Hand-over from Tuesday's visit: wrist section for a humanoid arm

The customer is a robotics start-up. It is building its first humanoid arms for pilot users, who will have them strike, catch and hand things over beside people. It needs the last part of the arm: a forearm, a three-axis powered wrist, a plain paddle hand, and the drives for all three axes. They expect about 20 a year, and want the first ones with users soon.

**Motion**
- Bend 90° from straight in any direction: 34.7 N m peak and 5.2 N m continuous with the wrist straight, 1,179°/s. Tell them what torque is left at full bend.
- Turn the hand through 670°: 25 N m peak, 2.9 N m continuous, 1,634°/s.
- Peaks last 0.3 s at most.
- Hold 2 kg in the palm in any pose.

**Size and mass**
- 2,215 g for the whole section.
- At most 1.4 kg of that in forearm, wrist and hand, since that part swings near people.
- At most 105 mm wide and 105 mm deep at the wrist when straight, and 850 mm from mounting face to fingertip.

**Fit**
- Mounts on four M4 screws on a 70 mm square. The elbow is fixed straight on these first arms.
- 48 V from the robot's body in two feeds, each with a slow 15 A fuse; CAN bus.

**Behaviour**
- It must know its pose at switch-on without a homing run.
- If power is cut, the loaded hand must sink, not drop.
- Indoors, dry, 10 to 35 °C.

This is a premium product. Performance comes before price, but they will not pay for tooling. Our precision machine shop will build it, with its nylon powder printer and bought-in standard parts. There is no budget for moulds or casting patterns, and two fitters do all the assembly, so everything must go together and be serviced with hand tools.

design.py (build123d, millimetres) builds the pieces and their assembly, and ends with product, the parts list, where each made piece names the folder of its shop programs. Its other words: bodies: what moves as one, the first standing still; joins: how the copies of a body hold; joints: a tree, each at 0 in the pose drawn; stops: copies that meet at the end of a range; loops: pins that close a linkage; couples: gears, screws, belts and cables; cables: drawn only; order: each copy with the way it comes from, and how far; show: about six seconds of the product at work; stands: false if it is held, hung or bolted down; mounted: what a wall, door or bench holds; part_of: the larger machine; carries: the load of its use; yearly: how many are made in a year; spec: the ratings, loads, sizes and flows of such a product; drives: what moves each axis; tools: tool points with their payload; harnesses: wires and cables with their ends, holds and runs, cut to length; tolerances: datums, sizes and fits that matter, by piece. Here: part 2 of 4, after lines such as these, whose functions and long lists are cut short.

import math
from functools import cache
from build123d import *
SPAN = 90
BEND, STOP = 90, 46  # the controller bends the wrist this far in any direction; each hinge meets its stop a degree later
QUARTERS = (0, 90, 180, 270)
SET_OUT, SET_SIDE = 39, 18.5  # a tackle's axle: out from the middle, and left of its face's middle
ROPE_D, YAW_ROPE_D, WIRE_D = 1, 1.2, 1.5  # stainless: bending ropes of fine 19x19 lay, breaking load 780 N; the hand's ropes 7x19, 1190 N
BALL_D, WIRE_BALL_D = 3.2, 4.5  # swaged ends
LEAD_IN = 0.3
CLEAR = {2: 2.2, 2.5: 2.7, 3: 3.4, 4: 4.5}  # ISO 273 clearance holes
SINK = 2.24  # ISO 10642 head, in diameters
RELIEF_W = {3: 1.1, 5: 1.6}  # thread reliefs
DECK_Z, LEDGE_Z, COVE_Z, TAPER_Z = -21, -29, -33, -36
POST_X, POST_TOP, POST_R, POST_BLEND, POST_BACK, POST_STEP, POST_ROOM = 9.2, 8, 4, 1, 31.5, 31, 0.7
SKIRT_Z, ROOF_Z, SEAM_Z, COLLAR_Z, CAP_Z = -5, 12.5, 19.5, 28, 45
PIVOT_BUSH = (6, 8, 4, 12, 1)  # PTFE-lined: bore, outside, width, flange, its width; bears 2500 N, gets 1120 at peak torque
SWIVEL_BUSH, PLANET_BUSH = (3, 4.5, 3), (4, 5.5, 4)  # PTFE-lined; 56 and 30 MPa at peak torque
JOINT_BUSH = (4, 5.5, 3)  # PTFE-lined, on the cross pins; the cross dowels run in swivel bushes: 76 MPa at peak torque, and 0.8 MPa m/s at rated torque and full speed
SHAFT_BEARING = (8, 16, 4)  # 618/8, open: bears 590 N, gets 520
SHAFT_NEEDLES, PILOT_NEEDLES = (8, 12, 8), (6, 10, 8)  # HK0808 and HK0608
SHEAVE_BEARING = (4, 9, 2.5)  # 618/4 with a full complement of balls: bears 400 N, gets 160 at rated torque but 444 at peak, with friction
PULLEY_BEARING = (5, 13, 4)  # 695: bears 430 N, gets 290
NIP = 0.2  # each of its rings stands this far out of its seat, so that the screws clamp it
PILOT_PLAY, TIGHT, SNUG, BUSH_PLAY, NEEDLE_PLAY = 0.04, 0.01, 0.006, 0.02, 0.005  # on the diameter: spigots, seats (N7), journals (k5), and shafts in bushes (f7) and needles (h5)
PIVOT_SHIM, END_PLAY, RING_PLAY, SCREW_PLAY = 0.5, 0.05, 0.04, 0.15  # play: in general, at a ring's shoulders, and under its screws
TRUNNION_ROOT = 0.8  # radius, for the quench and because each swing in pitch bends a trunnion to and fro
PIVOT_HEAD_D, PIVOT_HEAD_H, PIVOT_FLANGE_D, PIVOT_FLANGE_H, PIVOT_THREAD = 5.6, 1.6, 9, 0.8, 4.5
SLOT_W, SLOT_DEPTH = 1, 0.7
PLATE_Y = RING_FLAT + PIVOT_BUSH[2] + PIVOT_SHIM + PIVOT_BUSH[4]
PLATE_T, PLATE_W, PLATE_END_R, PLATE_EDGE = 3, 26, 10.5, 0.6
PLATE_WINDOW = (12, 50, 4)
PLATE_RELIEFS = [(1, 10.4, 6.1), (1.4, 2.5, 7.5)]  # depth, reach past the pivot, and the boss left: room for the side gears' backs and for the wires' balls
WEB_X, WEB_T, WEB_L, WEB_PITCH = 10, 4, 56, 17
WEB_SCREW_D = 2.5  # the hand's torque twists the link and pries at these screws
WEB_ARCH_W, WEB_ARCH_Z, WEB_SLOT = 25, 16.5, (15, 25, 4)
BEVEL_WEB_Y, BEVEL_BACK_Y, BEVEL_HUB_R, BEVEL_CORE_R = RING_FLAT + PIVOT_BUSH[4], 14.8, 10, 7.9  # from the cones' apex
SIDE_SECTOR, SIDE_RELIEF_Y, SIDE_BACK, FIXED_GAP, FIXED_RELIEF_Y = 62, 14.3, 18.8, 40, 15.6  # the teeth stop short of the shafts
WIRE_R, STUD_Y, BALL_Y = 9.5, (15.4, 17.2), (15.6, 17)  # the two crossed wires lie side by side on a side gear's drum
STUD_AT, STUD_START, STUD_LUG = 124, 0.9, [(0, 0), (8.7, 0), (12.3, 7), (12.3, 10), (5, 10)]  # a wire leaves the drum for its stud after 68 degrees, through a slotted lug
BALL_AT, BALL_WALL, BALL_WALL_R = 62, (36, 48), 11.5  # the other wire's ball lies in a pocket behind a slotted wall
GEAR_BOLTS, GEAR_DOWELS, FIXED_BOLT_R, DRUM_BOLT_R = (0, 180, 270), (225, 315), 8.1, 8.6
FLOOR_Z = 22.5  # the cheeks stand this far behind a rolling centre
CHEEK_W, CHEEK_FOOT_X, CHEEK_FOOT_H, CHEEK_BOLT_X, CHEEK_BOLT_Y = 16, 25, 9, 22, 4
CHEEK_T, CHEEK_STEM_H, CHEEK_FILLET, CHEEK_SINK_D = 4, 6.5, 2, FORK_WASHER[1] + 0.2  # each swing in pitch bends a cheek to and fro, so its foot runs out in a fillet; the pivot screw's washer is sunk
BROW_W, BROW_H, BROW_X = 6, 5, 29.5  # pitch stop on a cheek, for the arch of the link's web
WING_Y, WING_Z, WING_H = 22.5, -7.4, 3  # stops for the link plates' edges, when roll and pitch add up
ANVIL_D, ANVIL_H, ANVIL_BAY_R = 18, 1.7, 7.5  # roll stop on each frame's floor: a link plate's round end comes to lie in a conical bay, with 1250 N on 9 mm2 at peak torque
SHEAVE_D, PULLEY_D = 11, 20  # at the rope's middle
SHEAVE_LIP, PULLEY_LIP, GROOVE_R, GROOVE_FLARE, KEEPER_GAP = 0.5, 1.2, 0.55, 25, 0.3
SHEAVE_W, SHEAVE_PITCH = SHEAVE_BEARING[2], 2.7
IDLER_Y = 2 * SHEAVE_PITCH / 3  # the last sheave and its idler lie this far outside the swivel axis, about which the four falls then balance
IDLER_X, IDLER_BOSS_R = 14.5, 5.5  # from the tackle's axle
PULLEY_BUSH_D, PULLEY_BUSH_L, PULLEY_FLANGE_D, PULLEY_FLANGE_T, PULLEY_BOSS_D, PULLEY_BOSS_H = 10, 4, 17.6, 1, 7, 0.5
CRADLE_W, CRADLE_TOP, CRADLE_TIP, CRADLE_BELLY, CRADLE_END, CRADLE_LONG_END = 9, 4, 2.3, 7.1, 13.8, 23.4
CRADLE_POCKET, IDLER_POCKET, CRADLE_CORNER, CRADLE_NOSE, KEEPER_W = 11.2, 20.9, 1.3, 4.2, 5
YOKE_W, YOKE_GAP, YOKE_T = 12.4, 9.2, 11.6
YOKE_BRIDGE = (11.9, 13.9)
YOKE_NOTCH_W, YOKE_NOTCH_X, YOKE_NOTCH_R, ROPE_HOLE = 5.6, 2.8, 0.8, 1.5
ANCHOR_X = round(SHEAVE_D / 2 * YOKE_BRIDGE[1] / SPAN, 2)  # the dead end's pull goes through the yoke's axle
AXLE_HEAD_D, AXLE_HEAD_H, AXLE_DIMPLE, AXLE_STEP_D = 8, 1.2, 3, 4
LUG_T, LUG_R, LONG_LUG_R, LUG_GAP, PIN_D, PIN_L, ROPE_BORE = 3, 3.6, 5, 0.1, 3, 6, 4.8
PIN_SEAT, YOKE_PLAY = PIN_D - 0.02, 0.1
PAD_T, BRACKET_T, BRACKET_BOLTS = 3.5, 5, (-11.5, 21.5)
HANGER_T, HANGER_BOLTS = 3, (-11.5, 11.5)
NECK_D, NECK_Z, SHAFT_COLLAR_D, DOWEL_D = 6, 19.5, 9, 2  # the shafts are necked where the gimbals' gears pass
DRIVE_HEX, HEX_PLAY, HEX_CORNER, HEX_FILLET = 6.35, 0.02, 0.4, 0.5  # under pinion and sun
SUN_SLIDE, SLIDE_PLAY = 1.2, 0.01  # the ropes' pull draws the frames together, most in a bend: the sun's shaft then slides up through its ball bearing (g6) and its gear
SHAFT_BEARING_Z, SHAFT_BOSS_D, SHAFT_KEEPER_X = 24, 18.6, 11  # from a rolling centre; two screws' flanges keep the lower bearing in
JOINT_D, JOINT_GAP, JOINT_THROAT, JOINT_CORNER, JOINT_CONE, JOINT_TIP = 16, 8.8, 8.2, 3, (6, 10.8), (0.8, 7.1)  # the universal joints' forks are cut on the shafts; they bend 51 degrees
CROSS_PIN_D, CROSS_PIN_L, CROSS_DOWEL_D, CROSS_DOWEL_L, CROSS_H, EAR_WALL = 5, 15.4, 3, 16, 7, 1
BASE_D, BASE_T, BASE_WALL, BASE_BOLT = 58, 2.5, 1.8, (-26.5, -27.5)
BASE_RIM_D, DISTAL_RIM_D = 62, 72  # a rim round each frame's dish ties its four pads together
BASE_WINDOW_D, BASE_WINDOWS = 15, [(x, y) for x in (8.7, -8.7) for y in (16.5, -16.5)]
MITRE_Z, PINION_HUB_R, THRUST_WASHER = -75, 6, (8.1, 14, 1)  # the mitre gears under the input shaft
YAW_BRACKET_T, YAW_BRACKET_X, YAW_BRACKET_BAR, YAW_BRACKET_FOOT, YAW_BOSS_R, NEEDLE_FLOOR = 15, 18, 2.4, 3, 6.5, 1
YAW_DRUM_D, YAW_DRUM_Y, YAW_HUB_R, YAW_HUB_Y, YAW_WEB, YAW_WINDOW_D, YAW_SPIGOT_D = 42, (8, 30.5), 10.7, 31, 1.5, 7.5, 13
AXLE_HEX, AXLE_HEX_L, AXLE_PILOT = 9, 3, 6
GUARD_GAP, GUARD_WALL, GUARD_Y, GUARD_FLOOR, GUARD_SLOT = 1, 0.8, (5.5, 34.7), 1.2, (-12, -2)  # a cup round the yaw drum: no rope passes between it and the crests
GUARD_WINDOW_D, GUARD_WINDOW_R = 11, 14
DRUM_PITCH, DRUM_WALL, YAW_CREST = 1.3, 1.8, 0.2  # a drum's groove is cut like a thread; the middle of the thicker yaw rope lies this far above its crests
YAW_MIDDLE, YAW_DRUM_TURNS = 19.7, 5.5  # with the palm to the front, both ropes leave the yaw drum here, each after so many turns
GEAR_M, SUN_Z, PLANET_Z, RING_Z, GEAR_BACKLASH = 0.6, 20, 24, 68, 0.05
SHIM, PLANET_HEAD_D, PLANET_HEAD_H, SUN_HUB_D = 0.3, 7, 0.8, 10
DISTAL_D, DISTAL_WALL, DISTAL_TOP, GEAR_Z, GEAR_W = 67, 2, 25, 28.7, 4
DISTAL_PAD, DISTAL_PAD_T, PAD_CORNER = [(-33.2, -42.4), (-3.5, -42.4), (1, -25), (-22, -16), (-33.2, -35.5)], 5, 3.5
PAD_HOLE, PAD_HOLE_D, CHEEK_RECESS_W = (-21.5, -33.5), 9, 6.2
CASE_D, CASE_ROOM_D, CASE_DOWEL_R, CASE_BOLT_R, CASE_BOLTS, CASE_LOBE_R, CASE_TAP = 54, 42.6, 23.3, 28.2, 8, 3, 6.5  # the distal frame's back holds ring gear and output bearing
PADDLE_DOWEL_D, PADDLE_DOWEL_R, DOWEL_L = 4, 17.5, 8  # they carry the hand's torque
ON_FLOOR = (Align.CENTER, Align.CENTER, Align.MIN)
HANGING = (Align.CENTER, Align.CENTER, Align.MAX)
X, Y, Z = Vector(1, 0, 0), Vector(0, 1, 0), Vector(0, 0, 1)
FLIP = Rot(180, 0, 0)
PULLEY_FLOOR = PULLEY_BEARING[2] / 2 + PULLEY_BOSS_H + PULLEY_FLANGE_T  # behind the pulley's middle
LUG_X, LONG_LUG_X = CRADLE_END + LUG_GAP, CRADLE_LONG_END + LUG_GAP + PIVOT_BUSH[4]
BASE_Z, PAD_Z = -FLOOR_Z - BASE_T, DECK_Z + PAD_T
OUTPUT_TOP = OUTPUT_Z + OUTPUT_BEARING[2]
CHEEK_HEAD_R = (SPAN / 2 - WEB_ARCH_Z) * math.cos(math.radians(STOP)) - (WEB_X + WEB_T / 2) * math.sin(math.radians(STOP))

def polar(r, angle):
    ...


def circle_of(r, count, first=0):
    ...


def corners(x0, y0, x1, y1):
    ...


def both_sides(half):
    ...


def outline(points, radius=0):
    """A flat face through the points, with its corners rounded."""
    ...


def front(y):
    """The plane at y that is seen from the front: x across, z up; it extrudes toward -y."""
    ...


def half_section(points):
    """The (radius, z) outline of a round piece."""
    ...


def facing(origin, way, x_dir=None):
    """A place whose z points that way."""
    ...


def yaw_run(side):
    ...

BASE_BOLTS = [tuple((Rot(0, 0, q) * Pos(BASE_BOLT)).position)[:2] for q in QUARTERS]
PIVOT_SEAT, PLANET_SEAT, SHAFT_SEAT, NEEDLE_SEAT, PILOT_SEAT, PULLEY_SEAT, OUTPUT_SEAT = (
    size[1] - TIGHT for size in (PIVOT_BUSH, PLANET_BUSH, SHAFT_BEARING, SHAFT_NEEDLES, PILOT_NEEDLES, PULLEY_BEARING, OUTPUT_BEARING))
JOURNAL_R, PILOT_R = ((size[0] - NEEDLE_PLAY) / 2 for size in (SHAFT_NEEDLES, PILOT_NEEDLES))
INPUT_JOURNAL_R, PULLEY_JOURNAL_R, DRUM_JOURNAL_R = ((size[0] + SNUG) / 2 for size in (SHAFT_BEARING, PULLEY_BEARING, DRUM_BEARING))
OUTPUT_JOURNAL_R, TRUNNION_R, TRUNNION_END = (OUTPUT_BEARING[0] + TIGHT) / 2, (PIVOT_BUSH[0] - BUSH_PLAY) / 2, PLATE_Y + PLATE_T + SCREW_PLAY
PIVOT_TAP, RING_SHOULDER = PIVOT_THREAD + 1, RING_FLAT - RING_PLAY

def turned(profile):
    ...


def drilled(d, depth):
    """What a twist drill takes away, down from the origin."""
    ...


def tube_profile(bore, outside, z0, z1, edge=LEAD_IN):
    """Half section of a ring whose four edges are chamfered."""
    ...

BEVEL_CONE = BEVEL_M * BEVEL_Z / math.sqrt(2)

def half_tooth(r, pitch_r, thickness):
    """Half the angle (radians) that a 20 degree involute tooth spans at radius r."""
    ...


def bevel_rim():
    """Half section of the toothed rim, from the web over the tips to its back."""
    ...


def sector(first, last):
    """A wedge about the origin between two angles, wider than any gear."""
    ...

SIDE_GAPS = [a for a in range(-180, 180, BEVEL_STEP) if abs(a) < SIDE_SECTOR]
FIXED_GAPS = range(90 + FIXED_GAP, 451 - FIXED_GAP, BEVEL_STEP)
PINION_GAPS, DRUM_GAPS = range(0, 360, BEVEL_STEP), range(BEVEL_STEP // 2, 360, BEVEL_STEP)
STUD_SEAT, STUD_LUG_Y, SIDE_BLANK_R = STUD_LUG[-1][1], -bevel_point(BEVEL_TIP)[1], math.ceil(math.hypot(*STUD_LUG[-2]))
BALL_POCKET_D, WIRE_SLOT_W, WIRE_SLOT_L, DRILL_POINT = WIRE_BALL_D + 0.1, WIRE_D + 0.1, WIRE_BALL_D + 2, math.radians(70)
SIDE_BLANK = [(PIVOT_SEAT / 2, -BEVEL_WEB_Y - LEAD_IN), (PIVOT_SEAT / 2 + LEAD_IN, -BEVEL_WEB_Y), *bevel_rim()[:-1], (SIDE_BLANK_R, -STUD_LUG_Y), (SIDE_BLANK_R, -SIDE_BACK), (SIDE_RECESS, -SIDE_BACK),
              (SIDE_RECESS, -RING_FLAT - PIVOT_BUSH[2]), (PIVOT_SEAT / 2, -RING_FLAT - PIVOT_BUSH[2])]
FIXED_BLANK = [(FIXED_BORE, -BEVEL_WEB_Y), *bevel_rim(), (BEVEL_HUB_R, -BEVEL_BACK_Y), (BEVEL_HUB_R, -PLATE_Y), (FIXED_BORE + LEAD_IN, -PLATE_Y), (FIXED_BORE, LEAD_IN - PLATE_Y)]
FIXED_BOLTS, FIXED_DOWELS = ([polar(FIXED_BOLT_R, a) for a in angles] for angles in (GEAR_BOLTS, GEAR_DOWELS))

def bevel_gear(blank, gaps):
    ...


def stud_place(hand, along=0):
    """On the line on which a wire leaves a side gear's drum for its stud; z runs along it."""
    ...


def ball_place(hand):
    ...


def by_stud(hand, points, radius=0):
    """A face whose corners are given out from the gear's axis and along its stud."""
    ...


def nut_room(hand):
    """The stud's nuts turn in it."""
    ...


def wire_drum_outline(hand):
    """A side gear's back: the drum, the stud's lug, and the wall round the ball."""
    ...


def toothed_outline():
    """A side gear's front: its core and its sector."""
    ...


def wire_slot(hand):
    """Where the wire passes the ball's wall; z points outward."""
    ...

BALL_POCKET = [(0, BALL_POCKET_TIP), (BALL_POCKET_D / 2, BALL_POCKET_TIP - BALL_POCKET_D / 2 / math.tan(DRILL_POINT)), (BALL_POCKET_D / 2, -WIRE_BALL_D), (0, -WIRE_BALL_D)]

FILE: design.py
def side_gear(hand):
    """Bevel sector with a drum for two crossed wires: one ends here in a ball, the other in a stud whose nut tensions it. Both are laid in through slots."""
    with BuildPart() as gear:
        add(bevel_gear(SIDE_BLANK, SIDE_GAPS))
        drum, teeth = wire_drum_outline(hand), toothed_outline()
        for first, last, stays in ((0, STUD_LUG_Y + 0.1, [teeth]), (0, SIDE_RELIEF_Y, [teeth, by_stud(hand, STUD_LUG)]), (0, SIDE_BACK, [teeth, drum]), (BEVEL_BACK_Y, SIDE_BACK, [drum])):
            with BuildSketch(Plane.XY.offset(-first)):
                Circle(2 * BEVEL_CONE)
                add(stays, mode=Mode.SUBTRACT)
            extrude(amount=first - last, mode=Mode.SUBTRACT)
        extrude(nut_room(hand), -SIDE_BACK, mode=Mode.SUBTRACT)
        with Locations(stud_place(hand, STUD_SEAT)):
            add(drilled(CLEAR[3], STUD_SEAT), mode=Mode.SUBTRACT)
        extrude(Plane.XY.offset(-SIDE_BACK) * by_stud(hand, corners(WIRE_R - WIRE_SLOT_W / 2, 0, WIRE_R + WIRE_SLOT_W / 2, STUD_SEAT)), SIDE_BACK - STUD_Y[hand < 0], mode=Mode.SUBTRACT)
        with Locations(ball_place(hand) * Rot(0, 0, hand * BALL_AT + 180)):
            add(turned(BALL_POCKET), mode=Mode.SUBTRACT)
        with Locations(wire_slot(hand)):
            Box(WIRE_SLOT_L, WIRE_SLOT_W, WIRE_BALL_D, align=ON_FLOOR, mode=Mode.SUBTRACT)
    return gear.part


@cache
def make_side_gear():
    return side_gear(1)


@cache
def make_left_side_gear():
    return side_gear(-1)


@cache
def make_fixed_gear():
    """Bevel gear that is screwed and dowelled to a cheek.."""
    with BuildPart() as gear:
        add(bevel_gear(FIXED_BLANK, FIXED_GAPS))
        with BuildSketch():
            add(sector(90 - FIXED_GAP, 90 + FIXED_GAP))
            Circle(BEVEL_CORE_R, mode=Mode.SUBTRACT)
        extrude(amount=-FIXED_RELIEF_Y, mode=Mode.SUBTRACT)
        with Locations(*FIXED_BOLTS, *FIXED_DOWELS):
            Hole(1)  # M2, and dowels
    return gear.part


def cheek_outline():
    with BuildSketch(mode=Mode.PRIVATE) as sketch:
        Circle(CHEEK_HEAD_R)
        half = [(CHEEK_W / 2, -FLOOR_Z), (CHEEK_W / 2, CHEEK_STEM_H - FLOOR_Z), (WING_Y, WING_Z - WING_H), (WING_Y, WING_Z), (CHEEK_HEAD_R, WING_Z), (CHEEK_HEAD_R, 0)]
        add(outline(both_sides(half)))
        fillet([v for v in sketch.vertices() if -FLOOR_Z < v.Y < -1 and abs(v.X) < WING_Y], 2.1)
    return sketch.sketch


def brow_outline():
    with BuildSketch(mode=Mode.PRIVATE) as sketch:
        Circle(CHEEK_HEAD_R)
        add(outline(corners(-BROW_W / 2, CHEEK_HEAD_R - BROW_H, BROW_W / 2, 2 * CHEEK_HEAD_R)), mode=Mode.INTERSECT)
    return sketch.sketch


def cheek_section():
    """Seen from the side: the blade and its thicker foot."""
    foot, step = CHEEK_FOOT_X - PLATE_Y, CHEEK_FOOT_H - FLOOR_Z
    with BuildSketch(mode=Mode.PRIVATE) as sketch:
        add(outline([(-FLOOR_Z, 0), (FLOOR_Z, 0), (FLOOR_Z, CHEEK_T), (step, CHEEK_T), (step, foot), (-FLOOR_Z, foot)]))
        fillet(sketch.vertices().sort_by_distance((step, CHEEK_T))[0], CHEEK_FILLET)
    return sketch.sketch


def bearing_seat(d, length):
    """Half section of a through seat with a lead-in at z = 0."""
    return half_section([(0, 0), (d / 2 + LEAD_IN, 0), (d / 2, LEAD_IN), (d / 2, length), (0, length)])


CHEEK_BOLTS = [(x, y) for x in (CHEEK_BOLT_X, -CHEEK_BOLT_X) for y in (CHEEK_BOLT_Y, -CHEEK_BOLT_Y)]
CHEEK_DOWELS, CHEEK_TAP, CHEEK_DOWEL_IN = circle_of(CHEEK_BOLT_X, 2), 5.3, 3.5


def fork_cheek(geared):
    """One side of a gimbal's fork, with its stops; foot and brow point outward."""
    with BuildPart() as cheek:
        extrude(cheek_outline(), CHEEK_FOOT_X - PLATE_Y)
        extrude(Plane.YZ * cheek_section(), WING_Y, both=True, mode=Mode.INTERSECT)
        extrude(brow_outline(), BROW_X - PLATE_Y)
        revolve(bearing_seat(PIVOT_SEAT, PLATE_T), mode=Mode.SUBTRACT)
        revolve(half_section(corners(0, PLATE_T, CHEEK_SINK_D / 2, CHEEK_T)), mode=Mode.SUBTRACT)
        with Locations(front(-FLOOR_Z)), Locations((0, CHEEK_BOLT_X - PLATE_Y)):
            Hole(DOWEL_D / 2, CHEEK_DOWEL_IN + 0.3)
            with GridLocations(2 * CHEEK_BOLT_Y, 0, 2, 1):
                Hole(1.25, CHEEK_TAP)  # M2.5
        if geared:
            with Locations(*[(x, y, CHEEK_T) for x, y in FIXED_BOLTS]):
                CounterSinkHole(CLEAR[2] / 2, SINK, CHEEK_T, 90)
            with Locations(*FIXED_DOWELS):
                Hole(DOWEL_D / 2)
    return cheek.part


@cache
def make_cheek():
    return fork_cheek(False)


@cache
def make_gear_cheek():
    return fork_cheek(True)


PLATE_BOLTS = [(x, y) for x in (WEB_X, -WEB_X) for y in (-WEB_PITCH, 0, WEB_PITCH)]


def plate_outline():
    lean = math.degrees(math.atan2(PLATE_W / 2, (SPAN - WEB_L) / 2) - math.asin(PLATE_END_R / math.hypot(PLATE_W / 2, (SPAN - WEB_L) / 2)))
    x, y = polar(PLATE_END_R, lean)
    with BuildSketch(mode=Mode.PRIVATE) as sketch:
        with BuildLine():
            for s in (1, -1):
                Polyline((s * x, -SPAN / 2 - y), (s * PLATE_W / 2, -WEB_L / 2), (s * PLATE_W / 2, WEB_L / 2), (s * x, SPAN / 2 + y))
                ThreePointArc((x, s * (SPAN / 2 + y)), (0, s * (SPAN / 2 + PLATE_END_R)), (-x, s * (SPAN / 2 + y)))
        make_face()
    return sketch.sketch


def plate_reliefs(reach, boss):
    with BuildSketch(mode=Mode.PRIVATE) as sketch:
        with GridLocations(0, SPAN + PLATE_W - 2 * reach, 1, 2):
            Rectangle(PLATE_W, PLATE_W)
        with GridLocations(0, SPAN, 1, 2):
            Circle(boss, mode=Mode.SUBTRACT)
    return sketch.sketch


@cache
def make_link_plate():
    with BuildPart() as plate:
        extrude(plate_outline(), PLATE_T)
        with BuildSketch():
            RectangleRounded(*PLATE_WINDOW)
        extrude(amount=PLATE_T, mode=Mode.SUBTRACT)
        chamfer(plate.edges().group_by(Axis.Z)[-1], PLATE_EDGE)
        for depth, *sizes in PLATE_RELIEFS:
            extrude(plate_reliefs(*sizes), depth, mode=Mode.SUBTRACT)
        with GridLocations(0, SPAN, 1, 2), Locations(Rot(180, 0, 0)):
            CounterSinkHole(PIVOT_SEAT / 2, PIVOT_SEAT / 2 + LEAD_IN, PLATE_T, 90)
        with Locations(*[(x, y, PLATE_T) for x, y in PLATE_BOLTS]):
            CounterSinkHole(CLEAR[WEB_SCREW_D] / 2, SINK * WEB_SCREW_D / 2, PLATE_T, 90)
    return plate.part


def web_outline():
    with BuildSketch(mode=Mode.PRIVATE) as sketch:
        Rectangle(2 * PLATE_Y, WEB_L)
        with GridLocations(0, 2 * WEB_ARCH_Z + WEB_ARCH_W, 1, 2):
            Circle(WEB_ARCH_W / 2, mode=Mode.SUBTRACT)
    return sketch.sketch


WEB_TAP = 4


@cache
def make_link_web():
    with BuildPart() as web:
        with BuildSketch():
            add(web_outline())
            RectangleRounded(*WEB_SLOT, mode=Mode.SUBTRACT)
        extrude(amount=WEB_T / 2, both=True)
        with PolarLocations(0, 2), Locations(Plane.YZ.offset(PLATE_Y)), GridLocations(WEB_PITCH, 0, 3, 1):
            Hole(WEB_SCREW_D / 2, WEB_TAP)  # tapped
    return web.part


def threaded_end(d, pitch, shoulder, end):
    """Half section of a thread that hangs from a shoulder, with its relief."""
    core, relief = d / 2 - 0.7 * pitch, shoulder - RELIEF_W[d]
    return [(core, shoulder), (core, relief), (d / 2, relief), (d / 2, end + 0.7 * pitch), (core, end), (0, end)]


PIVOT_SCREW = [(0, PIVOT_HEAD_H), (PIVOT_HEAD_D / 2 - 0.5, PIVOT_HEAD_H), (PIVOT_HEAD_D / 2, PIVOT_HEAD_H - 0.5), (PIVOT_HEAD_D / 2, PIVOT_FLANGE_H), (PIVOT_FLANGE_D / 2, PIVOT_FLANGE_H),
               (PIVOT_FLANGE_D / 2, 0), *threaded_end(3, 0.5, 0, -PIVOT_THREAD)]
SPACER_BORE, SPACER_L = PIVOT_BUSH[0] + 0.1, PIVOT_BUSH[2] + PIVOT_SHIM
SPACER = [*corners(SPACER_BORE / 2 + TRUNNION_ROOT, 0, PIVOT_FLANGE_D / 2, SPACER_L), (SPACER_BORE / 2, SPACER_L - TRUNNION_ROOT), (SPACER_BORE / 2, TRUNNION_ROOT)]  # its chamfers clear the trunnion's root


@cache
def make_pivot_screw():
    """Tightened on the end of a trunnion or axle; its flange keeps on what turns there, and at a fork bears on a washer."""
    with BuildPart() as screw:
        revolve(half_section(PIVOT_SCREW))
        with Locations((0, 0, PIVOT_HEAD_H)):
            Box(PIVOT_HEAD_D, SLOT_W, 2 * SLOT_DEPTH, mode=Mode.SUBTRACT)
    return screw.part


@cache
def make_pivot_spacer():
    return turned(SPACER)


# ---------------------------------------------------------------- Pulley blocks
SHEAVE_BORE, SHEAVE_SLEEVE = SHEAVE_BEARING[1] - TIGHT, corners((PIN_D + BUSH_PLAY) / 2, -SHEAVE_PITCH / 2, (SHEAVE_BEARING[0] + SNUG) / 2, SHEAVE_PITCH / 2)


def groove(d, lip):
    """A sheave's groove: radius to its arc's centre, and (radius, z) where the arc and the flank end."""
    centre, rim = (d - ROPE_D) / 2 + GROOVE_R, d / 2 + lip
    dz, dr = polar(GROOVE_R, GROOVE_FLARE)
    return centre, (centre - dr, dz), (rim, dz + (rim - centre + dr) * math.tan(math.radians(GROOVE_FLARE)))

def sheave(d, lip, seat, width):
    centre, blend, rim = groove(d, lip)
    bore, half = seat / 2, width / 2
    with BuildPart() as wheel:
        with BuildSketch(Plane.XZ):
            with BuildLine():
                side = [blend, rim, (rim[0], half), (bore + 0.1, half), (bore, half - 0.1)]
                Polyline(*side, *[(r, -z) for r, z in side[::-1]])
                ThreePointArc(blend, (centre - GROOVE_R, 0), (blend[0], -blend[1]))
            make_face()
        revolve()
    return wheel.part


@cache
def make_sheave():
    """A grooved tyre, pressed on its ball bearing."""
    return sheave(SHEAVE_D, SHEAVE_LIP, SHEAVE_BORE, SHEAVE_W)


@cache
def make_sheave_sleeve():
    """Pressed into a sheave's bearing, it stands out of both sides and keeps the sheave off its neighbours.."""
    return turned(SHEAVE_SLEEVE)


@cache
def make_guide_pulley():
    return sheave(PULLEY_D, PULLEY_LIP, PULLEY_SEAT, PULLEY_BEARING[2])


PULLEY_TOP, PULLEY_FOOT = PULLEY_BEARING[2] / 2 - END_PLAY, -PULLEY_FLOOR - PULLEY_BUSH_L
PULLEY_BUSH = [(1.5, PULLEY_TOP), (PULLEY_JOURNAL_R - 0.2, PULLEY_TOP), (PULLEY_JOURNAL_R, PULLEY_TOP - LEAD_IN), (PULLEY_JOURNAL_R, -PULLEY_BEARING[2] / 2), (PULLEY_BOSS_D / 2, -PULLEY_BEARING[2] / 2),
               (PULLEY_BOSS_D / 2, PULLEY_FLANGE_T - PULLEY_FLOOR), (PULLEY_FLANGE_D / 2, PULLEY_FLANGE_T - PULLEY_FLOOR), (PULLEY_FLANGE_D / 2, -PULLEY_FLOOR), (PULLEY_BUSH_D / 2, -PULLEY_FLOOR),
               (PULLEY_BUSH_D / 2, PULLEY_FOOT + LEAD_IN), (PULLEY_BUSH_D / 2 - LEAD_IN, PULLEY_FOOT), (1.5, PULLEY_FOOT)]


@cache
def make_pulley_bush():
    """A guide pulley's axle, tapped M3: its spigot is bonded into the post, and its flange lies on the arch's floor.."""
    return turned(PULLEY_BUSH)


def sheave_ys(lower):
    """Of a block's two sheaves, outward from its swivel axis, in the rope's order."""
    return (IDLER_Y - SHEAVE_PITCH, IDLER_Y) if lower else (-SHEAVE_PITCH / 2, SHEAVE_PITCH / 2)


def cradle_outline(lower):
    """Seen along the axle; the shoulders lie under the falls at full bend."""
    top = [(CRADLE_POCKET, CRADLE_TIP), (YOKE_W / 2, CRADLE_TOP), (-YOKE_W / 2, CRADLE_TOP), (-CRADLE_POCKET, CRADLE_TIP), (-CRADLE_END, CRADLE_TIP)]
    with BuildSketch(mode=Mode.PRIVATE) as sketch:
        if lower:
            Polygon(*top, (-CRADLE_END, -CRADLE_BELLY), (CRADLE_LONG_END, -CRADLE_BELLY), (CRADLE_LONG_END, CRADLE_NOSE), (IDLER_POCKET - 1, CRADLE_NOSE), (IDLER_X + 1, CRADLE_TIP), align=None)
        else:
            keeper = [(CRADLE_END, -CRADLE_TOP - 1), (KEEPER_W, -CRADLE_TOP - 1), (KEEPER_W / 2, -CRADLE_BELLY)]
            Polygon(*top, *[(-x, z) for x, z in keeper], *keeper[::-1], align=None)
        fillet([v for v in sketch.vertices() if v.Y > 0 and abs(v.X) not in (CRADLE_END, CRADLE_LONG_END)], 5)
        fillet([v for v in sketch.vertices() if v.Y < 0], 2)
        if lower:
            with Locations((IDLER_X, -SHEAVE_D / 2)):
                Circle(IDLER_BOSS_R)
            fillet([v for v in sketch.vertices() if abs(v.Y + CRADLE_BELLY) < 0.01 and abs(v.X - IDLER_X) < IDLER_BOSS_R], 1.6)
    return sketch.sketch


SHEAVE_ROOM, KEEPER_Z = SHEAVE_PITCH / 2 + END_PLAY, SHEAVE_D / 2 + SHEAVE_LIP + KEEPER_GAP
SWIVEL_SEAT = 2 * TRUNNION_R - 2 * TIGHT


def sheave_pocket(lower):
    inner, outer = sheave_ys(lower)
    return outline(corners(-CRADLE_POCKET, -outer - SHEAVE_ROOM, CRADLE_POCKET, SHEAVE_ROOM - inner), CRADLE_CORNER)


def idler_pocket():
    return outline(corners(2 * IDLER_X - IDLER_POCKET - 1, -IDLER_Y - SHEAVE_ROOM, IDLER_POCKET + 0.4, SHEAVE_ROOM - IDLER_Y), CRADLE_CORNER)


def cradle(lower):
    """Its pockets are blind: their floors close the sheaves' grooves, so that a slack rope stays in them."""
    with BuildPart() as block:
        extrude(Plane.XZ * cradle_outline(lower), CRADLE_W / 2, both=True)
        extrude(Plane.XY.offset(-KEEPER_Z) * sheave_pocket(lower), CRADLE_END, mode=Mode.SUBTRACT)
        with Locations(Plane.XZ), Locations(*[(0, 0), (IDLER_X, -SHEAVE_D / 2)][:1 + lower]):
            Hole(PIN_SEAT / 2)
        with PolarLocations(0, 2 - lower, 180), Locations(Plane.YZ.offset(CRADLE_END)):
            Hole(PIN_SEAT / 2, LUG_T + 0.3)
        if lower:
            extrude(Plane.XY.offset(KEEPER_Z - SHEAVE_D / 2) * idler_pocket(), -CRADLE_END, mode=Mode.SUBTRACT)
            with Locations(Plane.YZ.offset(CRADLE_LONG_END)):
                Hole(SWIVEL_SEAT / 2, LUG_T + 0.2)
    return block.part


@cache
def make_lower_cradle():
    return cradle(True)


@cache
def make_upper_cradle():
    return cradle(False)


def yoke_outline():
    with BuildSketch(mode=Mode.PRIVATE) as sketch:
        Circle(YOKE_W / 2)
        Polygon(*corners(-YOKE_W / 2, 0, YOKE_W / 2, YOKE_BRIDGE[1]), align=None)
    return sketch.sketch


def yoke_notch(side):
    return outline(corners(side * YOKE_NOTCH_X, -YOKE_NOTCH_W / 2, side * (YOKE_W / 2 + 2), YOKE_NOTCH_W / 2), YOKE_NOTCH_R)


@cache
def make_guide_yoke():
    """Rides on the falls and keeps its cradle in line with them; the lower one anchors the rope."""
    with BuildPart() as yoke:
        extrude(Plane.XZ * yoke_outline(), YOKE_T / 2, both=True)
        Box(2 * YOKE_W, YOKE_GAP, 2 * YOKE_BRIDGE[0], mode=Mode.SUBTRACT)
        with BuildSketch(Plane.XY.offset(YOKE_BRIDGE[0])):
            add([yoke_notch(1), yoke_notch(-1)])
            with Locations((ANCHOR_X, 0)):
                Circle(ROPE_HOLE / 2)
        extrude(amount=YOKE_BRIDGE[1], mode=Mode.SUBTRACT)
        with Locations(Plane.XZ):
            Hole((PIN_D + YOKE_PLAY) / 2)
            Cylinder((AXLE_STEP_D + YOKE_PLAY) / 2, YOKE_T, align=ON_FLOOR, mode=Mode.SUBTRACT)
    return yoke.part


def axle_profile(length, step=0):
    """Hardened, and pressed in until its head, or the step that the yoke swings on, meets the cradle."""
    r, head = PIN_D / 2, AXLE_HEAD_D / 2
    return [(0, AXLE_HEAD_H - 0.3 * AXLE_DIMPLE), (AXLE_DIMPLE / 2, AXLE_HEAD_H), (head - 0.6, AXLE_HEAD_H), (head, AXLE_HEAD_H - 0.6), (head, 0),
            *[(AXLE_STEP_D / 2, 0), (AXLE_STEP_D / 2, -step)] * (step > 0), (r, -step), (r, LEAD_IN - length), (r - 0.15, -length), (0, -length)]


AXLE_L = YOKE_T + 2 * YOKE_PLAY
SHEAVE_AXLE, IDLER_AXLE = axle_profile(AXLE_L, (AXLE_L - CRADLE_W) / 2), axle_profile(CRADLE_W + 0.2)
SWIVEL_PIN = tube_profile(ROPE_BORE, 2 * TRUNNION_R, CRADLE_LONG_END - LUG_T - 0.2, LONG_LUG_X + LUG_T, 0.15)


@cache
def make_sheave_axle():
    return turned(SHEAVE_AXLE)


@cache
def make_idler_axle():
    return turned(IDLER_AXLE)


@cache
def make_swivel_pin():
    """Hollow: the rope enters a lower cradle along its swivel axis."""
    return turned(SWIVEL_PIN)


def bracket_lugs(lower):
    """Each lug's inner x, outer x, radius and bore."""
    return [(-LUG_X, -LUG_X - LUG_T, LUG_R, SWIVEL_BUSH[1]), (LONG_LUG_X, LONG_LUG_X + LUG_T, LONG_LUG_R, PIVOT_SEAT) if lower else (LUG_X, LUG_X + LUG_T, LUG_R, SWIVEL_BUSH[1])]


def bracket_foot(lower):
    """Its sole and its top."""
    return (PAD_Z, PAD_Z + BRACKET_T) if lower else (-ROOF_Z, HANGER_T - ROOF_Z)


def lug_outline(lower, r):
    """A swivel bracket's end, seen along its axis."""
    with BuildSketch(mode=Mode.PRIVATE) as sketch:
        Circle(r)
        Polygon(*corners(-LUG_R, bracket_foot(lower)[0], LUG_R, 0), align=None)
    return sketch.sketch


def bracket_gap(lower):
    return outline(corners(-LUG_X, bracket_foot(lower)[1], bracket_lugs(lower)[1][0], 3 * LUG_R), 2.1)


def swivel_bracket(lower):
    with BuildPart() as bracket:
        for _, end, r, bore in bracket_lugs(lower):
            with BuildSketch(Plane.YZ):
                add(lug_outline(lower, r))
                Circle(bore / 2, mode=Mode.SUBTRACT)
            extrude(amount=end)
        extrude(Plane.XZ * bracket_gap(lower), 2 * LUG_R, both=True, mode=Mode.SUBTRACT)
        with Locations(*[(x, 0) for x in (BRACKET_BOLTS if lower else HANGER_BOLTS)]):
            Hole(1.5 if lower else 1.25)  # M3, M2.5
    return bracket.part


@cache
def make_swivel_bracket():
    return swivel_bracket(True)


@cache
def make_swivel_hanger():
    return swivel_bracket(False)


# ---------------------------------------------------------------- Frames and hand rotation
def block_bolts(xs):
    return [tuple((Rot(0, 0, q) * Pos(x - SET_SIDE, -SET_OUT)).position)[:2] for q in QUARTERS for x in xs]


def pads_outline(d, pad):
    """A frame's rim with the four pads that carry its pulley blocks."""
    with BuildSketch(mode=Mode.PRIVATE) as sketch:
        Circle(d / 2)
        with PolarLocations(0, 4):
            add(pad)
        fillet([v for v in sketch.vertices() if math.isclose(math.hypot(v.X, v.Y), d / 2) and abs(v.Y) > 0.01], PAD_CORNER - 0.4)
    return sketch.sketch


def base_outline():
    left, right, post = -SET_SIDE - LUG_X - LUG_T, POST_X - 0.4, 0.4 - POST_BACK
    pad = [(left, -SET_OUT - LUG_R), (right, -SET_OUT - LUG_R), (right, -BASE_D / 4), (BASE_BOLT[0] / 2, -BASE_D / 4), (post, BASE_BOLT[1] + 3), (post, -POST_STEP - 1), (left, -POST_STEP - 4)]
    return pads_outline(BASE_RIM_D, outline(pad, 1.6))


def pad_window():
    """Lightens a base pad between its two screws."""
    return outline([(-22.5, 1 - SET_OUT), (-2.5, 1 - SET_OUT), (-2.5, -BASE_D / 2 - 1), (-19.5, 4 - BASE_D / 2)], 2.6)


BASE_ROOM_R, SHAFT_BOSS_Z = BASE_D / 2 - BASE_WALL, SHAFT_BEARING_Z + SHAFT_BEARING[2]
SHAFT_WAY_D, SHAFT_RELIEF_D, SHAFT_KEEPERS = SHAFT_COLLAR_D + 0.5, SHAFT_BEARING[1] - 2, circle_of(SHAFT_KEEPER_X, 2)
PLATE_TIP = (Rot(-STOP, 0, 0) * Pos(0, PLATE_Y + PLATE_T - PLATE_EDGE, -PLATE_END_R)).position  # on the roll stop
ANVIL_BAYS = circle_of(PLATE_TIP.Y + PLATE_TIP.Z + FLOOR_Z + ANVIL_BAY_R, 2, 90)


def anvil():
    """The roll stop on the base frame's floor; the distal frame has its mirror image."""
    with BuildPart(mode=Mode.PRIVATE) as stop, Locations((0, 0, -FLOOR_Z)):
        Cylinder(ANVIL_D / 2, ANVIL_H, align=ON_FLOOR)
        with Locations(*ANVIL_BAYS):
            Cone(ANVIL_BAY_R, ANVIL_BAY_R + ANVIL_H, ANVIL_H, align=ON_FLOOR, mode=Mode.SUBTRACT)
    return stop.part


def shaft_seat(way):
    """Half section of a shaft's way through a frame and of its bearing's seat, below (-1) or above (1) the rolling centre."""
    steps = [(SHAFT_WAY_D, 0, SHAFT_BEARING_Z - LEAD_IN), (SHAFT_RELIEF_D, SHAFT_BEARING_Z - LEAD_IN, SHAFT_BEARING_Z), (SHAFT_SEAT, SHAFT_BEARING_Z, SHAFT_BOSS_Z - LEAD_IN)]
    return half_section([(0, 0), *[(d / 2, way * z) for d, *ends in steps for z in ends], (SHAFT_SEAT / 2 + LEAD_IN, way * SHAFT_BOSS_Z), (0, way * SHAFT_BOSS_Z)])


def base_boss():
    with BuildSketch(mode=Mode.PRIVATE) as sketch:
        SlotOverall(2 * (SHAFT_KEEPER_X + 3), SHAFT_BOSS_D + 1)
    return sketch.sketch


@cache
def make_base_frame():
    """The tackles pull on its pads and the lower gimbal pushes on its floor: no nylon lies between them."""
    with BuildPart() as base:
        with BuildSketch(Plane.XY.offset(DECK_Z)):
            add(base_outline())
            with PolarLocations(0, 4):
                add(pad_window(), mode=Mode.SUBTRACT)
        extrude(amount=PAD_T)
        with Locations((0, 0, BASE_Z)):
            Cylinder(BASE_D / 2, PAD_Z - BASE_Z, align=ON_FLOOR)
        with Locations((0, 0, -FLOOR_Z)):
            Cylinder(BASE_ROOM_R, FLOOR_Z, align=ON_FLOOR, mode=Mode.SUBTRACT)
        add(anvil())
        extrude(Plane.XY.offset(-SHAFT_BOSS_Z) * base_boss(), SHAFT_BOSS_Z + BASE_Z)
        revolve(shaft_seat(-1), mode=Mode.SUBTRACT)
        for places, d in ((BASE_WINDOWS, BASE_WINDOW_D), (BASE_BOLTS, CLEAR[4]), (CHEEK_BOLTS, CLEAR[2.5]), (CHEEK_DOWELS, DOWEL_D), (SHAFT_KEEPERS, 3)):  # the last are M3
            with Locations(*places):
                Hole(d / 2)
        with Locations(*[Pos(x, y, DECK_Z) * FLIP for x, y in block_bolts(BRACKET_BOLTS)]):
            CounterSinkHole(CLEAR[3] / 2, SINK * 1.5, PAD_T, 90)
    return base.part


def fork_profile(bush):
    """Half section of a universal joint's fork, from its tip down to its shaft; the joint's middle is the origin."""
    tip = bush[1] / 2 + EAR_WALL
    return [(0, tip), (JOINT_TIP[1], tip), (JOINT_D / 2, JOINT_TIP[0]), (JOINT_D / 2, -JOINT_CONE[0]), (NECK_D / 2, -JOINT_CONE[1])]


def fork_waste(bush):
    """What is milled and bored out of such a fork; its two bushes lie along x."""
    ear = bush[1] / 2 + EAR_WALL
    with BuildPart(mode=Mode.PRIVATE) as waste:
        with BuildSketch(Plane.YZ):
            add(outline(corners(-JOINT_D, -JOINT_THROAT, JOINT_D, ear + 1)))
            Circle(ear, mode=Mode.SUBTRACT)
            add(outline(corners(-ear, -JOINT_THROAT, ear, 0)), mode=Mode.SUBTRACT)
            Circle((bush[1] - TIGHT) / 2)
        extrude(amount=JOINT_D, both=True)
        extrude(Plane.XZ * outline(corners(-JOINT_GAP / 2, -JOINT_THROAT, JOINT_GAP / 2, JOINT_D), JOINT_CORNER), JOINT_D, both=True)
    return waste.part


def hexagon(flats, corner=0):
    return outline(circle_of(flats / math.sqrt(3), 6), corner)


def hex_waste(shoulder, end):
    """What is milled off a shaft for its hexagon, which runs into its shoulder with a fillet."""
    with BuildPart(mode=Mode.PRIVATE) as waste:
        with BuildSketch(Plane.XY.offset(shoulder)):
            Circle(DRIVE_HEX)
            add(hexagon(DRIVE_HEX - HEX_PLAY, HEX_CORNER), mode=Mode.SUBTRACT)
        extrude(amount=end - shoulder)
        fillet(waste.faces().sort_by(Axis.Z)[-(end < shoulder)].inner_wires()[0].edges(), HEX_FILLET)
    return waste.part


PINION_TOP, PINION_FOOT = MITRE_Z + PLATE_Y + 2, MITRE_Z + BEVEL_WEB_Y
INPUT_SHOULDER, INPUT_END, PINION_SET_Y = PINION_TOP + HEX_FILLET, PINION_FOOT - 1, PLATE_Y - 0.5
INPUT_SHAFT = [*fork_profile(JOINT_BUSH), (NECK_D / 2, -NECK_Z), (SHAFT_COLLAR_D / 2, -FLOOR_Z), (SHAFT_COLLAR_D / 2, -SHAFT_BEARING_Z), (INPUT_JOURNAL_R, -SHAFT_BEARING_Z),
               (INPUT_JOURNAL_R, -SHAFT_BOSS_Z), (JOURNAL_R, -SHAFT_BOSS_Z), (JOURNAL_R, INPUT_END + 1), (JOURNAL_R - 1, INPUT_END), (0, INPUT_END)]
CENTRE_HALF = [(r, z + SPAN / 2) for r, z in fork_profile(SWIVEL_BUSH)]
CENTRE_SHAFT = [*CENTRE_HALF, *[(r, -z) for r, z in CENTRE_HALF[::-1]]]
CROSS_END_R, CROSS_STEP = (JOINT_BUSH[0] - BUSH_PLAY / 2) / 2, JOINT_GAP / 2 - 0.2
CROSS_HALF = [(CROSS_PIN_D / 2, CROSS_STEP - LEAD_IN), (CROSS_END_R, CROSS_STEP), (CROSS_END_R, CROSS_PIN_L / 2 - LEAD_IN), (CROSS_END_R - LEAD_IN, CROSS_PIN_L / 2), (0, CROSS_PIN_L / 2)]
CROSS_PIN = [*[(r, -z) for r, z in CROSS_HALF[::-1]], *CROSS_HALF]


@cache
def make_input_shaft():
    with BuildPart() as shaft:
        revolve(half_section(INPUT_SHAFT))
        add(fork_waste(JOINT_BUSH), mode=Mode.SUBTRACT)
        add(hex_waste(INPUT_SHOULDER, INPUT_END), mode=Mode.SUBTRACT)
    return shaft.part


@cache
def make_centre_shaft():
    """Both its forks lie in one plane, so that the two joints' ripples cancel."""
    with BuildPart() as shaft:
        revolve(half_section(CENTRE_SHAFT))
        with Locations(Pos(0, 0, SPAN / 2), FLIP * Pos(0, 0, SPAN / 2)):
            add(fork_waste(SWIVEL_BUSH), mode=Mode.SUBTRACT)
    return shaft.part


def cross_outline():
    with BuildSketch(mode=Mode.PRIVATE) as sketch:
        Rectangle(JOINT_GAP - 2 * END_PLAY, JOINT_GAP - 2 * END_PLAY)
        chamfer(sketch.vertices(), 1)
    return sketch.sketch


@cache
def make_joint_cross():
    """The block of a pin-and-block joint. Both pins are pressed into it, the thin one through the thick; the forks' bushes then go over their ends, greased."""
    with BuildPart() as cross:
        extrude(cross_outline(), CROSS_H / 2, both=True)
        for plane, d in ((Plane.YZ, CROSS_PIN_D), (Plane.XZ, CROSS_DOWEL_D)):
            with Locations(plane):
                Hole(d / 2 - TIGHT)
    return cross.part


@cache
def make_cross_pin():
    with BuildPart() as pin:
        revolve(half_section(CROSS_PIN))
        with Locations(Plane.YZ):
            Hole(CROSS_DOWEL_D / 2 + END_PLAY)
    return pin.part


THRUST_Z = PINION_TOP + THRUST_WASHER[2] + END_PLAY
NEEDLE_Z = THRUST_Z + NEEDLE_FLOOR
NEEDLE_TOP = NEEDLE_Z + SHAFT_NEEDLES[2]


def yaw_bracket_outline():
    leg, foot, bar = YAW_BRACKET_X - YAW_BRACKET_BAR, BASE_Z - YAW_BRACKET_FOOT, THRUST_Z + YAW_BRACKET_BAR
    with BuildSketch(mode=Mode.PRIVATE) as sketch:
        add(outline(both_sides([(YAW_BOSS_R / 2, MITRE_Z - YAW_BOSS_R), (YAW_BRACKET_X, MITRE_Z + YAW_BOSS_R), (YAW_BRACKET_X, foot), (CHEEK_FOOT_X, foot), (CHEEK_FOOT_X, BASE_Z), (leg, BASE_Z),
                                (leg, bar), (YAW_BRACKET_T / 2, bar), (YAW_BRACKET_T / 2, NEEDLE_TOP)])))
        fillet([v for v in sketch.vertices() if v.Y < BASE_Z and abs(v.X) < CHEEK_FOOT_X and not math.isclose(v.Y, NEEDLE_TOP)], 1.6)
    return sketch.sketch


def pinion_window():
    leg = YAW_BRACKET_X - YAW_BRACKET_BAR
    return outline(both_sides([(leg - 2.5, MITRE_Z + YAW_BOSS_R - 1), (leg, MITRE_Z + YAW_BOSS_R + 1.5), (leg, THRUST_Z)]), 2.1)


@cache
def make_yaw_bracket():
    """Hangs under the base frame, and holds both mitre gears."""
    with BuildPart() as bracket:
        with BuildSketch(Plane.XZ):
            add(yaw_bracket_outline())
            add(pinion_window(), mode=Mode.SUBTRACT)
        extrude(amount=YAW_BRACKET_T / 2, both=True)
        with Locations(facing((0, YAW_BRACKET_T / 2, MITRE_Z), Y)):
            CounterBoreHole(2.5, PILOT_NEEDLES[0] / 2 + 0.01, AXLE_PILOT + 0.5)  # M5
        with Locations((0, 0, NEEDLE_TOP)):
            CounterSinkHole(NEEDLE_SEAT / 2, NEEDLE_SEAT / 2 + LEAD_IN, SHAFT_NEEDLES[2], 90)
            Hole(SHAFT_COLLAR_D / 2, NEEDLE_TOP - THRUST_Z)
        for places, d in ((CHEEK_BOLTS, CLEAR[2.5]), (CHEEK_DOWELS, DOWEL_D)):
            with Locations(*[(x, y, BASE_Z) for x, y in places]):
                Hole(d / 2, YAW_BRACKET_FOOT)
    return bracket.part


SPIGOT_R, SPIGOT_Y = (YAW_SPIGOT_D - END_PLAY) / 2, BEVEL_WEB_Y + PILOT_NEEDLES[2]
HEX_PILOT_R = (DRIVE_HEX - 0.15) / 2
PINION_BLANK = [(HEX_PILOT_R, -BEVEL_WEB_Y), *bevel_rim(), (PINION_HUB_R + 2, -BEVEL_BACK_Y - 0.8), (PINION_HUB_R, -BEVEL_BACK_Y - 0.8), (PINION_HUB_R, MITRE_Z - PINION_TOP), (HEX_PILOT_R, MITRE_Z - PINION_TOP)]
DRUM_GEAR_BLANK = [(PILOT_SEAT / 2, -BEVEL_WEB_Y), *bevel_rim(), (YAW_HUB_R, -BEVEL_BACK_Y), (YAW_HUB_R, -PLATE_Y), (SPIGOT_R, -PLATE_Y), (SPIGOT_R, LEAD_IN - SPIGOT_Y),
                   (SPIGOT_R - LEAD_IN, -SPIGOT_Y), (PILOT_SEAT / 2 + LEAD_IN, -SPIGOT_Y), (PILOT_SEAT / 2, LEAD_IN - SPIGOT_Y)]
DRUM_BOLTS, DRUM_DOWELS = circle_of(DRUM_BOLT_R, 3, 30), circle_of(DRUM_BOLT_R, 2, 60)


@cache
def make_yaw_pinion():
    with BuildPart() as pinion:
        add(bevel_gear(PINION_BLANK, PINION_GAPS))
        extrude(hexagon(DRIVE_HEX), -2 * PLATE_Y, mode=Mode.SUBTRACT)
        with Locations(front(-PINION_HUB_R)), Locations((0, -PINION_SET_Y)):
            Hole(1.25, PINION_HUB_R)  # M2.5
    return pinion.part


@cache
def make_drum_gear():
    with BuildPart() as gear:
        add(bevel_gear(DRUM_GEAR_BLANK, DRUM_GAPS))
        with Locations(*DRUM_BOLTS, *DRUM_DOWELS):
            Hole(1)  # M2, and dowels
    return gear.part


# The yaw drum and its axle are drawn like their gear: the cones' apex is the origin, and z points to the front.
YAW_RIM, YAW_SEAT_Y, AXLE_HEX_Y = YAW_DRUM_D / 2 - YAW_CREST, YAW_HUB_Y - PULLEY_BEARING[2], YAW_BRACKET_T / 2
YAW_DRUM = [(PULLEY_SEAT / 2 + LEAD_IN, -YAW_HUB_Y), (YAW_HUB_R, -YAW_HUB_Y), (YAW_HUB_R, -YAW_DRUM_Y[1]), (YAW_RIM, -YAW_DRUM_Y[1]), (YAW_RIM, -YAW_DRUM_Y[0]), (YAW_RIM - DRUM_WALL, -YAW_DRUM_Y[0]),
            (YAW_RIM - DRUM_WALL, -PLATE_Y), (YAW_SPIGOT_D / 2, -PLATE_Y), (YAW_SPIGOT_D / 2, -SPIGOT_Y - LEAD_IN), (PULLEY_SEAT / 2 - 1, -SPIGOT_Y - LEAD_IN), (PULLEY_SEAT / 2 - 1, -YAW_SEAT_Y),
            (PULLEY_SEAT / 2, -YAW_SEAT_Y), (PULLEY_SEAT / 2, LEAD_IN - YAW_HUB_Y)]
YAW_HOLLOW_R = (YAW_HUB_R + YAW_RIM - DRUM_WALL) / 2
YAW_ANCHORS = [facing((-side * YAW_RIM, 0, side * YAW_DRUM_TURNS * DRUM_PITCH - yaw_run(side)[0].Y), -X * side) for side in (1, -1)]
DRUM_AXLE = [*[(r, -z) for r, z in threaded_end(5, 0.8, AXLE_HEX_Y - AXLE_PILOT, -AXLE_HEX_Y)[::-1]], (PILOT_R, AXLE_PILOT - AXLE_HEX_Y), (PILOT_R, -AXLE_HEX_Y), (AXLE_HEX / 2 + 0.5, -AXLE_HEX_Y),
             (AXLE_HEX / 2 + 0.5, -AXLE_HEX_Y - AXLE_HEX_L), (PILOT_R, -AXLE_HEX_Y - AXLE_HEX_L), (PILOT_R, -YAW_SEAT_Y), (PULLEY_JOURNAL_R, -YAW_SEAT_Y), (PULLEY_JOURNAL_R, LEAD_IN - GUARD_Y[1]),
             (PULLEY_JOURNAL_R - 0.2, END_PLAY - GUARD_Y[1]), (0, END_PLAY - GUARD_Y[1])]
GUARD_R, GUARD_BORE, GUARD_NOTCH = YAW_RIM + GUARD_GAP + GUARD_WALL, PULLEY_BEARING[0] + 0.02, 2 * (YAW_BRACKET_X + END_PLAY)
DRUM_GUARD = [(GUARD_BORE / 2, -GUARD_Y[1]), (GUARD_R - LEAD_IN, -GUARD_Y[1]), (GUARD_R, LEAD_IN - GUARD_Y[1]), (GUARD_R, -GUARD_Y[0]), (GUARD_R - GUARD_WALL, -GUARD_Y[0]),
              (GUARD_R - GUARD_WALL, GUARD_FLOOR - GUARD_Y[1]), (PULLEY_BOSS_D / 2, GUARD_FLOOR - GUARD_Y[1]), (PULLEY_BOSS_D / 2, -YAW_HUB_Y), (GUARD_BORE / 2, -YAW_HUB_Y)]
GUARD_WINDOWS = circle_of(GUARD_WINDOW_R, 6)


@cache
def make_yaw_drum():
    """Both ropes share its groove: one winds on as the other winds off. They are threaded out near its two ends until their balls lie inside the rim."""
    with BuildPart() as drum:
        revolve(half_section(YAW_DRUM))
        revolve(half_section(corners(YAW_HUB_R, 0, YAW_RIM - DRUM_WALL, YAW_WEB - YAW_DRUM_Y[1])), mode=Mode.SUBTRACT)
        for places, d in ((circle_of(YAW_HOLLOW_R, 8), YAW_WINDOW_D), (DRUM_BOLTS, CLEAR[2])):
            with Locations(*places):
                Hole(d / 2)
        with Locations(*[(x, y, -PLATE_Y) for x, y in DRUM_DOWELS]):
            Hole(DOWEL_D / 2, DOWEL_L / 2 + 0.3)
        with Locations(*YAW_ANCHORS):
            Hole(ROPE_HOLE / 2, 2 * DRUM_WALL)
    return drum.part

@cache
def make_drum_axle():
    """Piloted in the yaw bracket, and tightened on its hexagon."""
    with BuildPart() as axle:
        revolve(half_section(DRUM_AXLE))
        with BuildSketch():
            RegularPolygon(AXLE_HEX / 2, 6, major_radius=False)
        extrude(amount=GUARD_Y[1], both=True, mode=Mode.INTERSECT)
        with Locations((0, 0, DRUM_AXLE[-1][1])):
            Hole(1.5, PIVOT_TAP)  # M3
    return axle.part


@cache
def make_drum_guard():
    """Centred on the drum's axle, it keeps slack turns in their groove all round. A notch in its mouth straddles the yaw bracket, and the ropes leave by two slots."""
    with BuildPart() as guard:
        revolve(half_section(DRUM_GUARD))
        extrude(outline(corners(-GUARD_NOTCH / 2, 0, GUARD_NOTCH / 2, YAW_DRUM_D)), -AXLE_HEX_Y - LEAD_IN, mode=Mode.SUBTRACT)
        extrude(outline(corners(-YAW_DRUM_D, GUARD_SLOT[0], YAW_DRUM_D, GUARD_SLOT[1])), -YAW_HUB_Y, mode=Mode.SUBTRACT)
        with Locations(*GUARD_WINDOWS):
            Hole(GUARD_WINDOW_D / 2)
    return guard.part


def tooth_flank(teeth, inner, outer, thickness, count=3):
    """(radius, half angle in degrees) up one flank of a spur tooth."""
    pitch_r = GEAR_M * teeth / 2
    start = max(inner, pitch_r * math.cos(math.radians(20)))
    radii = [start + (outer - start) * k / (count - 1) for k in range(count)]
    return [(r, math.degrees(half_tooth(r, pitch_r, thickness))) for r in radii]


def gear_outline(teeth, internal=False):
    """Spur teeth with one on +x; for an internal gear the outline of its hole, with a tooth of the ring on +x."""
    pitch_r, step = GEAR_M * teeth / 2, 360 / teeth
    inner, outer = (pitch_r - GEAR_M, pitch_r + 1.25 * GEAR_M) if internal else (pitch_r - 1.25 * GEAR_M, pitch_r + GEAR_M)
    flank = tooth_flank(teeth, inner, outer, math.pi * GEAR_M / 2 + (GEAR_BACKLASH if internal else -GEAR_BACKLASH))
    foot, top = flank[0][1], flank[-1][1]
    with BuildSketch(mode=Mode.PRIVATE) as sketch:
        with BuildLine():
            edges = []
            for k in range(teeth):
                middle = step * (k + internal / 2)
                for side in (1, -1):
                    edges.append(Edge.make_three_point_arc(*[polar(r, middle + side * a) for r, a in flank]))
                    if flank[0][0] > inner:
                        edges.append(Edge.make_line(polar(inner, middle + side * foot), polar(flank[0][0], middle + side * foot)))
                edges += [Edge.make_line(polar(outer, middle - top), polar(outer, middle + top)), Edge.make_line(polar(inner, middle + foot), polar(inner, middle + step - foot))]
            add(edges)
        make_face()
    return sketch.sketch


SUN_FOOT, SUN_TOP, SUN_SHOULDER = GEAR_Z - 0.2, GEAR_Z + GEAR_W, SHAFT_BOSS_Z - HEX_FILLET - SUN_SLIDE  # the sun's shaft floats in its bearings, and the sun on its hexagon
CARRIER_Z, CARRIER_TOP = SUN_TOP + SHIM, OUTPUT_TOP - NIP
CARRIER_T, PILOT_TOP = CARRIER_TOP - CARRIER_Z, CARRIER_Z + LEAD_IN + PILOT_NEEDLES[2]
SUN_JOURNAL_R, SUN_HEX_TOP, SUN_END = (SHAFT_BEARING[0] - SLIDE_PLAY) / 2, SUN_FOOT + GEAR_W - SUN_SLIDE, PILOT_TOP - SUN_SLIDE
SUN_SHAFT = [*[(r, -z) for r, z in fork_profile(JOINT_BUSH)], (NECK_D / 2, NECK_Z), (SUN_JOURNAL_R, FLOOR_Z - 1), (SUN_JOURNAL_R, SUN_HEX_TOP - 1), (PILOT_R, SUN_HEX_TOP), (PILOT_R, SUN_END - LEAD_IN),
             (PILOT_R - LEAD_IN, SUN_END), (0, SUN_END)]
SUN_BLANK = [(HEX_PILOT_R, SHAFT_BOSS_Z - SUN_FOOT), (SUN_HUB_D / 2, SHAFT_BOSS_Z - SUN_FOOT), (SUN_HUB_D / 2, 0), *corners(HEX_PILOT_R, 0, GEAR_M * (SUN_Z / 2 + 1), GEAR_W)[1:]]
PLANET_PIN_R, PLANET_PIN_FOOT, PLANET_PIN_TOP = (PLANET_BUSH[0] - BUSH_PLAY / 2) / 2, -2 * END_PLAY, GEAR_W + SHIM + CARRIER_T
PLANET_PIN = [(0, PLANET_PIN_FOOT - PLANET_HEAD_H), *tube_profile(0, PLANET_HEAD_D, PLANET_PIN_FOOT - PLANET_HEAD_H, 0)[1:3], (PLANET_HEAD_D / 2, PLANET_PIN_FOOT), (PLANET_PIN_R, PLANET_PIN_FOOT), (PLANET_PIN_R, PLANET_PIN_TOP - LEAD_IN),
              (PLANET_PIN_R - 0.15, PLANET_PIN_TOP), (0, PLANET_PIN_TOP)]


@cache
def make_sun_shaft():
    with BuildPart() as shaft:
        revolve(half_section(SUN_SHAFT))
        add(fork_waste(JOINT_BUSH), rotation=(180, 0, 0), mode=Mode.SUBTRACT)
        add(hex_waste(SUN_SHOULDER, SUN_TOP), mode=Mode.SUBTRACT)
    return shaft.part


@cache
def make_sun_gear():
    """Its hub stands on the inner ring of its shaft's bearing."""
    with BuildPart() as sun:
        extrude(gear_outline(SUN_Z), GEAR_W)
        Cylinder(SUN_HUB_D / 2, SUN_FOOT - SHAFT_BOSS_Z, align=HANGING)
        extrude(hexagon(DRIVE_HEX), GEAR_W, both=True, mode=Mode.SUBTRACT)
    return sun.part


@cache
def make_planet_gear():
    with BuildPart() as planet:
        extrude(gear_outline(PLANET_Z), GEAR_W)
        revolve(bearing_seat(PLANET_SEAT, GEAR_W), mode=Mode.SUBTRACT)
    return planet.part


@cache
def make_planet_pin():
    """Pressed through the carrier until it is flush with its back."""
    return turned(PLANET_PIN)


RING_GEAR_D, CASE_DOWELS = OUTPUT_SEAT - PILOT_PLAY, circle_of(CASE_DOWEL_R, 4, 45)


@cache
def make_ring_gear():
    with BuildPart() as ring:
        with BuildSketch():
            Circle(RING_GEAR_D / 2)
            add(gear_outline(RING_Z, True), mode=Mode.SUBTRACT)
        extrude(amount=GEAR_W)
        with Locations(*CASE_DOWELS):
            Hole(DOWEL_D / 2 + 0.01)
    return ring.part


DISTAL_ROOM_R, CASE_TOP = DISTAL_D / 2 - DISTAL_WALL, OUTPUT_TOP - NIP
DISTAL_FRAME = [(0, FLOOR_Z), (DISTAL_ROOM_R, FLOOR_Z), (DISTAL_ROOM_R, ROOF_Z), (DISTAL_D / 2, ROOF_Z), (DISTAL_D / 2, DISTAL_TOP), (0, DISTAL_TOP)]
CASE_ROOM = [(0, SHAFT_BOSS_Z), (SHAFT_BOSS_D / 2, SHAFT_BOSS_Z), (SHAFT_BOSS_D / 2, DISTAL_TOP), (CASE_ROOM_D / 2, DISTAL_TOP), (CASE_ROOM_D / 2, GEAR_Z), (OUTPUT_SEAT / 2, GEAR_Z),
             (OUTPUT_SEAT / 2, CASE_TOP - LEAD_IN), (OUTPUT_SEAT / 2 + LEAD_IN, CASE_TOP), (0, CASE_TOP)]


def distal_outline():
    return pads_outline(DISTAL_RIM_D, outline(DISTAL_PAD, PAD_CORNER))


def cheek_recesses():
    """Room over the cheeks' screws and dowels, in the ring gear's seat."""
    with BuildSketch(mode=Mode.PRIVATE) as sketch, Locations(*CHEEK_DOWELS):
        SlotCenterToCenter(2 * CHEEK_BOLT_Y, CHEEK_RECESS_W, rotation=90)
    return sketch.sketch
